Hi Marta, I'd like kitchen scissors in our range. They're for home cooks who want one pair for herbs, meat, string and packets, and who'll lean on it to get through a chicken joint. The pairs people return to us have worked loose, so they fold the food instead of cutting it, or they hurt the hand. If ours loosen, the owner should be able to set them right with an ordinary household tool. Plan on 50,000 pairs a year, at no more than €4 each from the factory.

I need at least 75 mm of cutting edge that works right to the tip, and an opening of at least 70 degrees. Closed, they have to go in a drawer tray slot of 270 by 110 mm. Keep them under 220 g. They must survive a 300 N squeeze without bending. One loop should pass three large fingers together, 60 by 16 mm, and the other a large thumb, 25 by 18 mm. Hands will be wet and greasy, so think about grip. Closing them empty should take less than 8 N at the loops, also when they've just been washed and dried.

People will wash them by hand in water up to 60 °C. Everything must be safe with food, and the handles mustn't have holes or gaps where food can sit. The edges should last a couple of years of home cooking. The range is black with a blue accent, so please keep to that.

The designer's answer:

**What the hand and the chicken ask for**

The hard case is the 300 N squeeze. I take it 90 mm from the pivot, towards the far end of a loop, with the blades jammed on bone at the heel of the edge, 13.5 mm from the pivot. That puts 300 × 90 / 13.5 = 2,000 N on the bone and 2,300 N across the pivot. In ordinary use the hand sits about 80 mm out, so 300 N gives 1,200 N at 20 mm from the pivot. Spreading the loops takes far less, and I allow 50 N.

The soft case is just as demanding. Herbs and film get cut only if the edges press together where they cross, all the way to the tip. That pressure also makes friction, and the brief limits the closing force to 8 N.

**Length, width and weight**

I put the longer tip about 104.6 mm ahead of the pivot and the far end about 136.5 mm behind it, 241 mm in all. That leaves 88 mm of edge on the shorter of the two. A 120 mm edge with the same handles would be 273 mm long and miss the tray.

The blades are 3 mm thick. Their outlines cover about 28 and 33 cm², so less the bevels they weigh some 132 g. Plastic, post and screw bring the pair to 187 g. Blades of 4 mm would add about 40 g and break the 220 g limit. Thinner ones lose stiffness with the cube of the thickness, and the tips need it.

**Steel under the palm**

A squeeze pushes thumb and fingers against the two bars that face each other, so the strength belongs there. I first consider stopping the steel at the neck and letting ABS carry the bars. The moment at the root is 300 × 48 = 14,400 N mm. At 20 MPa, half the strength of ABS, a bar 12.5 mm thick must be nearly 19 mm deep. The plastic is now 10 to 12 mm deep there, so with the same openings the closed width would grow from 98 to about 113 mm and miss the slot.

So a steel tang runs along each bar. The thumb tang is 7.9 mm wide at its root: 14,400 / (3 × 7.9² / 6) gives about 460 MPa. The finger tang is 9 mm wide and sees about 355 MPa. Sweeps of 9 and 10 mm radius ease the corners. I estimate a local peak near 580 MPa in the thumb tang, still to be tested, while hardened 420 stainless yields well above 1,300 MPa.

Two small stops, 92.5 mm out, end the stroke. The tangs pass 3.3 mm behind their faces, so the squeeze goes into steel. Each face is about 7 × 4.8 mm and carries at most 292 N, or 9 MPa.

**Keeping the edges together**

Two flat blades clamped at the pivot touch all over, and nothing makes them press at the edge. I bow each blade instead, in one arc of 21.9 m radius, from a ride 10 mm behind the pivot to 0.25 mm past the shear plane at the tip. The blades then touch only at the ride and where the edges cross, and each springs the other aside. Taking a blade as a 100 mm cantilever with a mean width of 13 mm, 0.25 mm of deflection needs about 4.4 N. That is the pressure at the tips.

The edges slope against each other, so they still cross at about 12 degrees as the cut reaches the tips, and when shut they have passed each other there by about 1 mm. The bevel lies 36 degrees off the inner face and is 4 mm wide. A 0.4 mm strip along the edge is honed to 45 degrees, which leaves more steel behind it for bone.

**A pivot with no end play**

Near the throat the bows overlap by very little: 20 mm from the pivot it is 2 × (20² − 10²) / (2 × 21,850), about 0.014 mm. A few hundredths of end play would take the pressure away there. A rivet is cheaper, but its play is whatever the riveting leaves, and the owner can't take up wear.

I use a post with a 16 mm cap and an M4 screw from behind. The thumb blade turns on the post's round length, 7.92 mm in an 8 mm hole. Two flats, 6.45 mm apart, key the post into a 6.5 mm slotted hole in the finger blade, so post and screw move together and cutting doesn't unwind them. The post ends 0.5 mm short of the finger blade's back, and its round part stops 0.5 mm short of the shear plane. The screw therefore meets no shoulder and can take up all the play. A 4.2 mm counterbore, 1 mm deep, clears the unthreaded length under the screw's head.

At the shear plane the post has about 32 mm² of metal, so 2,300 N gives 72 MPa in 304 stainless.

**Making 50,000 pairs for €4 each**

The cost aim settles the blades. Forged blades with a bolster need heating, trimming and more grinding on every piece, and strip already carries the load. I blank both from annealed 420 strip, bow them while soft, harden them to about 55 HRC, then grind, blacken and hone them. Blanking wants one thickness and holes wider than the strip is thick, so the anchor holes are 4 mm. The keyed hole is broached before hardening and the running hole ground after it.

The handles are black ABS, injection moulded round the tangs. A pressed-on or glued handle leaves a joint for water. They part in the shear plane, with at least 3 degrees of draft except on the small end faces of the stops, and the plastic flows through the anchor holes. The mould must hold each tang well out from the pivot. On the thumb blade it grips a small lug that the liner later covers, and on the finger blade a steel tab that stands about 8 mm out of the handle's end.

Bare ABS is slippery in a greasy hand, so the openings are lined with blue TPE, moulded in as a second shot. It wraps round a 1.5 mm rib. It also fills the pockets that core out the thick corners and the print of the pin that backs the tang, so no holes are left open.

The post is cold headed with its flats, then drilled, counterbored, tapped and blackened. I buy a DIN 921 M4 × 5 screw with a nylon locking patch and an 8.4 × 16 × 1 mm acetal washer, which runs under the cap.

**Putting a pair together**

Finish and wash the blades, mould the handles, then the liners. Put the washer on the post, coat the post with food-grade grease and pass it through the thumb blade from the front. Grease the ride too, lay the finger blade over the flats, and run the screw in until the play is gone and the drag is even. Dress the stops until the tips just pass, then try the cut from heel to tip.

**Check against the brief**

- Edge of 75 mm: met, 88 mm. Cutting to the tip is to be tested.
- Opening of 70 degrees: met, about 95, where the finger handle's neck meets the thumb blade's spine.
- Tray of 270 × 110 mm: met, 241 × 98 mm.
- Under 220 g: met, 187 g.
- 300 N squeeze: met by calculation for bending in the tangs, pressure on the stops and shear in the post. The local peak, and the bearing and tilt of the post, are to be tested.
- Loops: met. The finger opening is about 85 mm long and 19 mm across its waist, the thumb opening 66 and 20 mm.
- Closing under 8 N: met by calculation when greased, not shown when dry. With 4.4 N at the tips, the ride carries 44 N and the post 49 N, at 101, 10 and about 6 mm from the pivot's axis. The friction moment over 80 mm gives about 2 N at a coefficient of 0.15, and 0.45 × (4.4 × 101 + 44 × 10 + 49 × 6) / 80, or about 7 N, at 0.45. A bow of 0.4 mm would press the tips with 7 N, but take about 11 N dry and miss the limit. The tips press with only 4.4 N, so their cut has to be tried on herbs and film. The 0.45 is a guess, clean dry steel can have more, and at about 0.54 the force reaches 8 N, so it has to be measured on washed and dried pairs too. If it's over, the ride needs a low-friction facing.
- Resetting with a household tool: met, with a flat screwdriver. How long the nylon patch holds the setting in use is to be tested.
- Washing at 60 °C, food safety and closed handles: the pockets are filled, and ABS softens well above 60 °C. The bonds, and the black coat's safety with food, are to be tested. ABS only shrinks onto steel, so if water enters where the tangs leave the handles, they need a bonding primer. ABS, TPE, acetal and the nylon patch must be ordered in food-contact grades.
- Grip and comfort in a wet, greasy hand: to be tested.
- Edge life: to be tested.
- Black with blue: met.
- €4: not costed, so not shown. Strip blades, a headed post and bought small parts serve it, but quotes for parts, moulding, assembly and tools have to be added up before release.

Some weak spots stay open. The tips flex: 20 N of side thrust there parts the edges by over 1 mm, so tough work belongs near the throat. The buyer has to be asked whether that will do; if not, the blades must be wider towards the tips, and bowed less to keep the closing force down. The post's play of 0.08 mm may reach 0.14 mm with the smallest headed post. The liner thins to 1.2 mm over its rib at the neck end of the thumb loop. The halves come apart for washing only with a screwdriver, which is also a question for the buyer. The wide-open stop is plastic on steel, and the pressure on it from the 50 N spread must still be worked out.

design.py (build123d, millimetres) builds the pieces and their assembly, and ends with product, the parts list, where each made piece names the folder of its shop programs. Its other words: bodies: what moves as one, the first standing still; joins: how the copies of a body hold; joints: a tree, each at 0 in the pose drawn; holds_by: the pair that keeps a setting, or hand, or load; stops: copies that meet at the end of a range; order: each copy with the way it comes from, and how far; show: about six seconds of the product at work; stands: false if it is held, hung or bolted down; yearly: how many are made in a year; spec: the ratings, loads, sizes and flows of such a product.

FILE: design.py
"""Kitchen scissors: two bowed blades on a rigid, adjustable pivot, faceted ABS loops with TPR liners.

Each half is built as it lies when closed: origin at the pivot, +x to the handles, z = 0 the shear plane.
"""
import math
from functools import cache

from build123d import *


# Blades
BLADE_T = 3
BEVEL_ANGLE = 36
HONE_ANGLE, HONE_W = 45, 0.4  # the bright line along the edge
HEEL_X, HEEL_R = -13.5, 0.5  # here the wheel swings off the edge
EDGE_RUN = 100  # from the heel on past the tip
BOW, RIDE, REACH = 0.25, 10, 105  # each blade is one arc, from the ride behind the pivot to BOW past the shear plane at the tip
BOW_R = (REACH**2 - RIDE**2) / (2 * BOW)
PIVOT_D, PIVOT_FLATS = 8, 6.5
ANCHOR_D = 4  # the ABS flows through the tangs
THUMB_ANCHORS = [(27.5, 15)]
FINGER_ANCHORS = [(25, -20.5)]

# Blade outlines as corners (x, y, radius); the edge runs from the first to the second
THUMB_BLADE = [(-9, 9.2, 0), (-101.6, 0.7, 0.3), (-REACH, -4, 0.5), (-74.5, -10, 30), (7, -13.5, 12)]
TANG_END = [(30.5, 4, 3), (36, 3.3, 20), (97, 3.3, 1.6), (97, 8, 1.6)]  # under the stop
TANG_LUG = [(77, 11, 1.6), (75.5, 14.1, 1.6), (69.5, 14.1, 1.6), (68, 11.4, 1.6)]  # the mould grips it, the liner covers it
TANG_ROOT = [(34, 11.2, 9), (32.5, 27.5, 2)]  # a wide sweep where the bending is greatest
THUMB_NECK = [(15.3, 10.5, 15)]
FINGER_BLADE = [(10.5, -13.3, 14), (-102.6, -0.3, 0.3), (-100, 3.5, 0.5), (-68.5, 8, 30)]
SPINE_LEDGE = [(-13.5, 11.2, 0.5), (-13, 12.1, 0.5), (-0.5, 12.7, 0.5), (0.5, 12, 1)]
FINGER_NECK = [(8, 12.4, 6), (30.5, -4, 3)]
TANG_BACK = [(36, -3.3, 20), (109, -3.3, 5), (114, -4.9, 5)]  # a full tang that ends in the tab
END_TAB = [(126.2, -5, 1), (136.7, -17.7, 1), (131, -29, 1.6)]
TANG_BELLY = [(111.5, -9, 2), (74, -13.7, 30), (34.5, -12, 10), (27.5, -32.5, 2)]
THUMB_OUTLINE = THUMB_BLADE + TANG_END + TANG_LUG + TANG_ROOT + THUMB_NECK
FINGER_OUTLINE = FINGER_BLADE + SPINE_LEDGE + FINGER_NECK + TANG_BACK + END_TAB + TANG_BELLY

# Handles
HANDLE_T = 12.5  # centred on the shear plane, so the two lie level; the back's shape mirrors the front's
WALL_Z, CROWN_Z, GRIP_Z = 3.5, HANDLE_T / 2, 2  # heights of side wall, crown and the opening's wall
DRAFT, WALL_LEAN = 3, 8
RIB_W, RIB_Z, RIB_ROOT_Z = 1.5, 0.6, 1.1  # the liner wraps round this rib
PIN_X, PIN_Y, PIN_L, PIN_W = 73, 12.5, 6, 4  # a pin of the mould backs the tang; the liner fills its print and is gated there
CORE_Z = 1.5  # the thick corners are cored from the back to here, and the liner keys into them
OUTER_R, CREASE_R, OPENING_R = 1.2, 0.6, 2
GAP = 2  # half the gap between the closed handles
STOP_X, STOP_L, STOP_ROOT_L, STOP_Z = 92.5, 7, 16, 2.4

# The creases of each loop, from its outline in to its opening; at the seam the liner begins
THUMB_LOOP = {
    "outline": [(31.5, GAP), (113.5, GAP), (119, 12.5), (94, 43.7), (50, 47), (21.3, 19.2)],
    "crown": [(33, 5.7), (109.6, 4.8), (116, 14.2), (94, 41.8), (51, 44.5), (25.4, 18.1)],
    "facet": [(21.6, 19.1, WALL_Z), (33, 5.7, CROWN_Z), (26.3, 19, CROWN_Z)],
    "funnel": [(34.2, 7.6), (74.4, 11.8), (108.7, 6.2), (114.6, 14.3), (93.5, 40.4), (51.4, 43), (28, 18.8)],
    "seam": [(39.6, 12.3), (74.2, 12.5), (108, 7.2), (113.8, 14.4), (93.2, 39.7), (51.6, 42.3), (36.7, 20.4)],
    "opening": [(44, 16.2), (73, 17), (104.7, 12), (106.8, 15), (90, 36.4), (52.6, 38.7), (40.6, 21.3)],
    "cores": [[(34.5, 25.5), (47, 38), (51, 35), (41, 21)], [(100, 7), (109.5, 5.5), (114, 12), (102, 17)]]}
FINGER_LOOP = {
    "outline": [(31, -GAP), (113.5, -GAP), (135.5, -29), (130, -39.2), (41.8, -51), (13.7, -19.8)],
    "crown": [(33, -6.4), (112.5, -6.2), (132.4, -28), (127.2, -37.7), (43.8, -49.2), (18, -22)],
    "funnel": [(34.8, -9.3), (73.3, -13), (112, -8), (130.4, -28), (126.2, -36.3), (44.8, -48), (20.4, -22.7)],
    "seam": [(38.5, -13.2), (74, -14.8), (111, -10), (128.4, -28), (124.4, -35), (45.4, -46.2), (31.5, -25)],
    "opening": [(42, -17), (73.4, -18.4), (108.2, -13.6), (121.8, -27.6), (120, -30.8), (46.8, -41.3), (36.3, -25.6)],
    "cores": [[(30.5, -32), (41.5, -44.5), (46, -41.5), (37, -27.5)], [(129.5, -30), (126, -37), (122.5, -37), (123, -27.5)]]}

# Pivot
CAP_D, CAP_H, RIM_W, RIM_H = 16, 3, 1.2, 0.3
PLAY, KEY_PLAY = 0.08, 0.05  # off the post's round and off its flats
SHORT = 0.5  # the post's round length and its end stop short, so the screw takes up all end play, new or worn
THREAD_D, PITCH, TAP_DRILL, TAP_DEPTH, DRILL_DEPTH = 4, 0.7, 3.3, 5.8, 7  # M4
RELIEF_D, RELIEF_DEPTH = 4.2, 1  # the thread's mouth clears the screw's run-out, so the head reaches the blade
SCREW_L, RUN_OUT, HEAD_D, HEAD_H, SLOT_W, SLOT_H = 5, 2 * PITCH, 12, 2.4, 1, 1.2  # DIN 921
WASHER_OD, WASHER_ID, WASHER_T = 16, 8.4, 1
POST_D, POST_FLATS, POST_END = PIVOT_D - PLAY, PIVOT_FLATS - KEY_PLAY, SHORT - BLADE_T
CAP_Z = BLADE_T + WASHER_T
CAP_TOP = CAP_Z + CAP_H

# Half section of the post as corners (r, z, radius)
POST_SECTION = [(0, POST_END, 0), (POST_D / 2, POST_END, 0.3), (POST_D / 2, CAP_Z, 0.2), (CAP_D / 2, CAP_Z, 0.3), (CAP_D / 2, CAP_TOP, 0.5),
                (CAP_D / 2 - RIM_W + RIM_H, CAP_TOP, 0), (CAP_D / 2 - RIM_W, CAP_TOP - RIM_H, 0), (0, CAP_TOP - RIM_H, 0)]

PIVOT_HEIGHT, LEAN, OPENING, WIDEST = 103, 77.5, 15.5, 95


def tan(degrees):
    return math.tan(math.radians(degrees))


def rounded(corners):
    """A face from corners (x, y, radius)."""
    with BuildSketch(mode=Mode.PRIVATE) as sketch:
        Polygon(*[c[:2] for c in corners], align=None)
        for x, y, radius in corners:
            if radius:
                fillet(sketch.vertices().sort_by_distance((x, y))[0], radius)
    return sketch.face()


def crease(points, z, radius, inset=0):
    """A loop's section at height z, moved inward by inset."""
    with BuildSketch(mode=Mode.PRIVATE) as sketch:
        Polygon(*points, align=None)
        if inset:
            offset(amount=-inset, kind=Kind.INTERSECTION)
        fillet(sketch.vertices(), radius)
    return Pos(Z=z) * sketch.face()


def inner_face(x):
    """How far the bowed inner face lies short of the shear plane at x; toward the tip it stands past it."""
    return (RIDE**2 - x**2) / (2 * BOW_R)


def edge_of(outline, side):
    """The heel of a cutting edge, the way to the tip, and the way into the blade. side: 1 in front, -1 behind."""
    (x0, y0, _), (x1, y1, _) = outline[:2]
    heel = Vector(HEEL_X, y0 + (y1 - y0) * (HEEL_X - x0) / (x1 - x0), side * inner_face(HEEL_X))
    way = (Vector(x1, y1, side * inner_face(x1)) - heel).normalized()
    return heel, way, Vector(0, 0, side).cross(way).normalized()


def bevel(outline, side):
    """What the wheel takes off the outer face: bevel and honed edge, with a round run-out at the heel."""
    heel, way, inward = edge_of(outline, side)
    hone_z, top, past = HONE_W * tan(HONE_ANGLE), BLADE_T + 1, 0.1
    with BuildPart(mode=Mode.PRIVATE) as ground:
        with BuildSketch(Plane(heel, x_dir=inward, z_dir=way)) as section:
            Polygon((-past, -past * tan(HONE_ANGLE)), (HONE_W, hone_z), (HONE_W + (top - hone_z) / tan(BEVEL_ANGLE), top), (-past, top), align=None)
        extrude(section.sketch, amount=EDGE_RUN, dir=way)
        revolve(section.sketch, Axis(heel - inward * HEEL_R, way.cross(inward)), 90)
    return ground.part


def blade(outline, anchors, side, flats=None):
    """Drawn free. Where the edges cross, each blade springs the other aside, so they press together there with 4 to 11 N."""
    tip, end = -REACH - 1, max(x for x, _, _ in outline) + 1
    with BuildPart() as part:
        with BuildSketch(Plane.XZ):  # side view: straight tang and ride, bowed blade
            with BuildLine():
                for t in (0, BLADE_T):
                    ThreePointArc([(x, side * (t + inner_face(x))) for x in (tip, 0, RIDE)])
                Polyline((RIDE, 0), (end, 0), (end, side * BLADE_T), (RIDE, side * BLADE_T))
                Line([(tip, side * (t + inner_face(tip))) for t in (0, BLADE_T)])
            make_face()
        extrude(amount=REACH, both=True)
        with BuildSketch():
            add(rounded(outline))
            with BuildSketch(mode=Mode.SUBTRACT):  # pivot hole
                Circle(PIVOT_D / 2)
                if flats:
                    Rectangle(2 * PIVOT_D, flats, mode=Mode.INTERSECT)
            with Locations(anchors):
                Circle(ANCHOR_D / 2, mode=Mode.SUBTRACT)
        extrude(amount=2 * BLADE_T, both=True, mode=Mode.INTERSECT)
        add(bevel(outline, side), mode=Mode.SUBTRACT)
    return part.part


def ring(loop):
    """A whole loop, ABS and liner as one: wall, chamfer and crown outside, a faceted funnel inside."""
    with BuildPart(mode=Mode.PRIVATE) as part:
        loft([crease(loop["outline"], 0, OUTER_R), crease(loop["outline"], WALL_Z, OUTER_R, WALL_Z * tan(WALL_LEAN)),
              crease(loop["crown"], CROWN_Z, CREASE_R)], ruled=True)
        loft([crease(loop["opening"], 0, OPENING_R), crease(loop["opening"], GRIP_Z, OPENING_R, -GRIP_Z * tan(DRAFT)),
              crease(loop["funnel"], CROWN_Z, CREASE_R)], ruled=True, mode=Mode.SUBTRACT)
        if "facet" in loop:  # a triangle cut across the chamfer at the neck
            split(bisect_by=Plane(Face(Wire.make_polygon(loop["facet"]))), keep=Keep.BOTTOM)
        mirror(about=Plane.XY)
    return part.part


def cores(loop):
    """The drafted pockets in the back of a loop."""
    depth = CROWN_Z + 1 + CORE_Z
    with BuildPart(mode=Mode.PRIVATE) as part:
        for pocket in loop["cores"]:
            loft([crease(pocket, CORE_Z - depth, CREASE_R), crease(pocket, CORE_Z, CREASE_R, depth * tan(DRAFT))])
    return part.part


def seat(loop, side):
    """The room that the ABS leaves for the liner, with its rib, the print of the pin and the cored pockets."""
    slope, top = tan(DRAFT), CROWN_Z + 0.5
    steps = [(0, RIB_W), (RIB_Z, RIB_W - RIB_Z * slope), (RIB_ROOT_Z, (top - RIB_ROOT_Z) * slope), (top, 0)]
    with BuildPart(mode=Mode.PRIVATE) as part:
        loft([crease(loop["seam"], z, CREASE_R, inset) for z, inset in steps], ruled=True)
        mirror(about=Plane.XY)
        with BuildSketch(Plane.XY.offset(-top)), Locations((PIN_X, side * PIN_Y)):
            SlotOverall(PIN_L, PIN_W, rotation=90)
        extrude(amount=top + min(0, side * BLADE_T), taper=DRAFT)
        add(cores(loop))
    return part.part


def frame(loop, side):
    """The ABS loop with its stop, before the tang takes its room."""
    with BuildPart(mode=Mode.PRIVATE) as part:
        for y, length, height in ((0, STOP_L, STOP_Z), (GAP + 1, STOP_ROOT_L, WALL_Z + 0.3)):  # closing stop
            with BuildSketch(Plane.XZ.offset(-side * y)), Locations((STOP_X, 0)):
                Trapezoid(length, height, 90 - DRAFT, align=(Align.CENTER, Align.MIN))
        loft(ruled=True)
        mirror(about=Plane.XY)
        add(ring(loop))
        add(seat(loop, side), mode=Mode.SUBTRACT)
    return part.part


def handle(loop, insert, side):
    with BuildPart() as part:
        add(frame(loop, side))
        add(insert, mode=Mode.SUBTRACT)
    return part.part


def liner(loop, insert, side):
    with BuildPart() as part:
        add(ring(loop))
        add(seat(loop, side), mode=Mode.INTERSECT)
        add(insert, mode=Mode.SUBTRACT)
    return part.part


@cache
def make_thumb_blade():
    return blade(THUMB_OUTLINE, THUMB_ANCHORS, 1)


@cache
def make_finger_blade():
    return blade(FINGER_OUTLINE, FINGER_ANCHORS, -1, PIVOT_FLATS)  # its bevel lies on the back


def make_thumb_handle():
    return handle(THUMB_LOOP, make_thumb_blade(), 1)


def make_finger_handle():
    return handle(FINGER_LOOP, make_finger_blade(), -1)


def make_thumb_liner():
    return liner(THUMB_LOOP, make_thumb_blade(), 1)


def make_finger_liner():
    return liner(FINGER_LOOP, make_finger_blade(), -1)


def make_pivot_post():
    tapped, drilled = POST_END + TAP_DEPTH, POST_END + DRILL_DEPTH
    with BuildPart() as post:
        with BuildSketch(Plane.XZ):
            add(rounded(POST_SECTION))
        revolve(axis=Axis.Z)
        with BuildSketch(Plane.XY.offset(SHORT)):  # two flats key into the finger blade
            Rectangle(CAP_D, CAP_D)
            Rectangle(CAP_D, POST_FLATS, mode=Mode.SUBTRACT)
        extrude(amount=-BLADE_T, mode=Mode.SUBTRACT)
        with BuildSketch(Plane.XZ):  # blind M4 hole
            Polygon((0, POST_END), (THREAD_D / 2, POST_END), (THREAD_D / 2, tapped), (TAP_DRILL / 2, tapped),
                    (TAP_DRILL / 2, drilled), (0, drilled + TAP_DRILL / 2 / tan(59)), align=None)
        revolve(axis=Axis.Z, mode=Mode.SUBTRACT)
        with Locations((0, 0, POST_END)):  # relief at its mouth
            Cylinder(RELIEF_D / 2, RELIEF_DEPTH, align=(Align.CENTER, Align.CENTER, Align.MIN), mode=Mode.SUBTRACT)
    return post.part


def make_tension_screw():
    with BuildPart() as screw:  # the nylon patch on its thread holds the setting, also after resetting
        Cylinder(HEAD_D / 2, HEAD_H, align=(Align.CENTER, Align.CENTER, Align.MAX))
        fillet(screw.edges().sort_by(Axis.Z)[0], SLOT_H)
        Cylinder(THREAD_D / 2, SCREW_L, align=(Align.CENTER, Align.CENTER, Align.MIN))
        with Locations((0, 0, -HEAD_H)):
            Box(HEAD_D + 1, SLOT_W, 2 * SLOT_H, mode=Mode.SUBTRACT)
    return screw.part


def make_slip_washer():
    with BuildPart() as washer:
        with BuildSketch():
            Circle(WASHER_OD / 2)
            Circle(WASHER_ID / 2, mode=Mode.SUBTRACT)
        extrude(amount=WASHER_T)
    return washer.part


if __name__ == "__main__":
    thumb = Pos(0, 0, PIVOT_HEIGHT) * Rot(90, 0, 0) * Rot(0, 0, LEAN)
    finger = thumb * Rot(0, 0, -OPENING)
    assembly = Compound(children=[
        thumb * make_thumb_blade(),  # Thumb blade-1
        thumb * make_thumb_handle(),  # Thumb handle-1
        thumb * make_thumb_liner(),  # Thumb liner-1
        finger * make_finger_blade(),  # Finger blade-1
        finger * make_finger_handle(),  # Finger handle-1
        finger * make_finger_liner(),  # Finger liner-1
        finger * make_pivot_post(),  # Pivot post-1
        thumb * Pos(0, 0, BLADE_T) * make_slip_washer(),  # Slip washer-1
        finger * Pos(0, 0, -BLADE_T) * make_tension_screw(),  # Tension screw-1
    ])

FRONT, BACK = [0, -1, 0], [0, 1, 0]
product = {
    "name": "Kitchen scissors",
    "yearly": 50000,
    "pieces": {
        "Thumb blade": {"folder": "thumb_blade", "material": "stainless steel 420", "finish": "blackened steel"},
        "Finger blade": {"folder": "finger_blade", "material": "stainless steel 420", "finish": "blackened steel"},
        "Thumb handle": {"folder": "thumb_handle", "material": "ABS", "finish": "black plastic"},
        "Finger handle": {"folder": "finger_handle", "material": "ABS", "finish": "black plastic"},
        "Thumb liner": {"folder": "thumb_liner", "material": "TPE", "finish": "#0070b4 plastic"},
        "Finger liner": {"folder": "finger_liner", "material": "TPE", "finish": "#0070b4 plastic"},
        "Pivot post": {"folder": "pivot_post", "material": "stainless steel 304", "finish": "blackened steel",
                       "threads": [{"male": False, "d": THREAD_D, "pitch": PITCH, "from": [0, 0, POST_END + RELIEF_DEPTH], "to": [0, 0, POST_END + TAP_DEPTH]}]},
        "Tension screw": {"bought": "slotted large-head screw DIN 921 M4 x 5, A2, black, with nylon locking patch", "material": "stainless steel 304",
                          "finish": "blackened steel", "grams": 2.4,
                          "threads": [{"male": True, "d": THREAD_D, "pitch": PITCH, "from": [0, 0, RUN_OUT], "to": [0, 0, SCREW_L]}]},
        "Slip washer": {"bought": "plastic washer M8, 8.4 x 16 x 1, thin, acetal", "material": "acetal (POM)", "finish": "black plastic", "grams": 0.2}},
    "bodies": {
        "thumb half": ["Thumb blade-1", "Thumb handle-1", "Thumb liner-1", "Slip washer-1"],  # the cap turns on the washer
        "finger half": ["Finger blade-1", "Finger handle-1", "Finger liner-1", "Pivot post-1", "Tension screw-1"]},
    "joins": [["Thumb handle-1", "Thumb blade-1", "overmould"], ["Thumb liner-1", "Thumb handle-1", "overmould"],
              ["Finger handle-1", "Finger blade-1", "overmould"], ["Finger liner-1", "Finger handle-1", "overmould"]],
    "joints": [{"name": "open", "type": "hinge", "on": "thumb half", "moves": "finger half", "at": [0, 0, PIVOT_HEIGHT], "axis": BACK,
                "range": [-OPENING, WIDEST - OPENING], "holds_by": ["Slip washer-1", "Pivot post-1"]}],  # ride and edges add their friction
    "stops": [{"joint": "open", "at": -OPENING, "between": ["Finger handle-1", "Thumb handle-1"]},
              {"joint": "open", "at": WIDEST - OPENING, "between": ["Finger handle-1", "Thumb blade-1"]}],
    "order": [  # handles and liners are moulded in place, and don't slide on
        {"put": ["Thumb blade-1"]},
        {"put": ["Thumb handle-1"], "from": BACK, "travel": 20},
        {"put": ["Thumb liner-1"], "from": BACK, "travel": 20},
        {"group": "finger half", "steps": [{"put": ["Finger blade-1"]},
                                           {"put": ["Finger handle-1"], "from": BACK, "travel": 20},
                                           {"put": ["Finger liner-1"], "from": BACK, "travel": 20}]},
        {"group": "post", "steps": [{"put": ["Pivot post-1"]}, {"put": ["Slip washer-1"], "from": BACK, "travel": 10}]},
        {"put": ["@post"], "from": FRONT, "travel": 15},
        {"put": ["@finger half"], "from": BACK, "travel": 20},  # ride and post are wet with food-grade grease
        {"put": ["Tension screw-1"], "from": BACK, "travel": 15}],
    "show": [{"move": {"open": 45}, "seconds": 1.5}, {"move": {"open": -OPENING}, "seconds": 1.2},
             {"move": {"open": 30}, "seconds": 1.2}, {"move": {"open": -OPENING}, "seconds": 1}, {"move": {"open": 0}, "seconds": 1}],
    "stands": False,  # held in the hand
    "spec": {"grams": 187, "loads": [{"joint": "open", "newtons": 300}]},  # the squeeze; a hand spreads the loops with about 50 N only
}
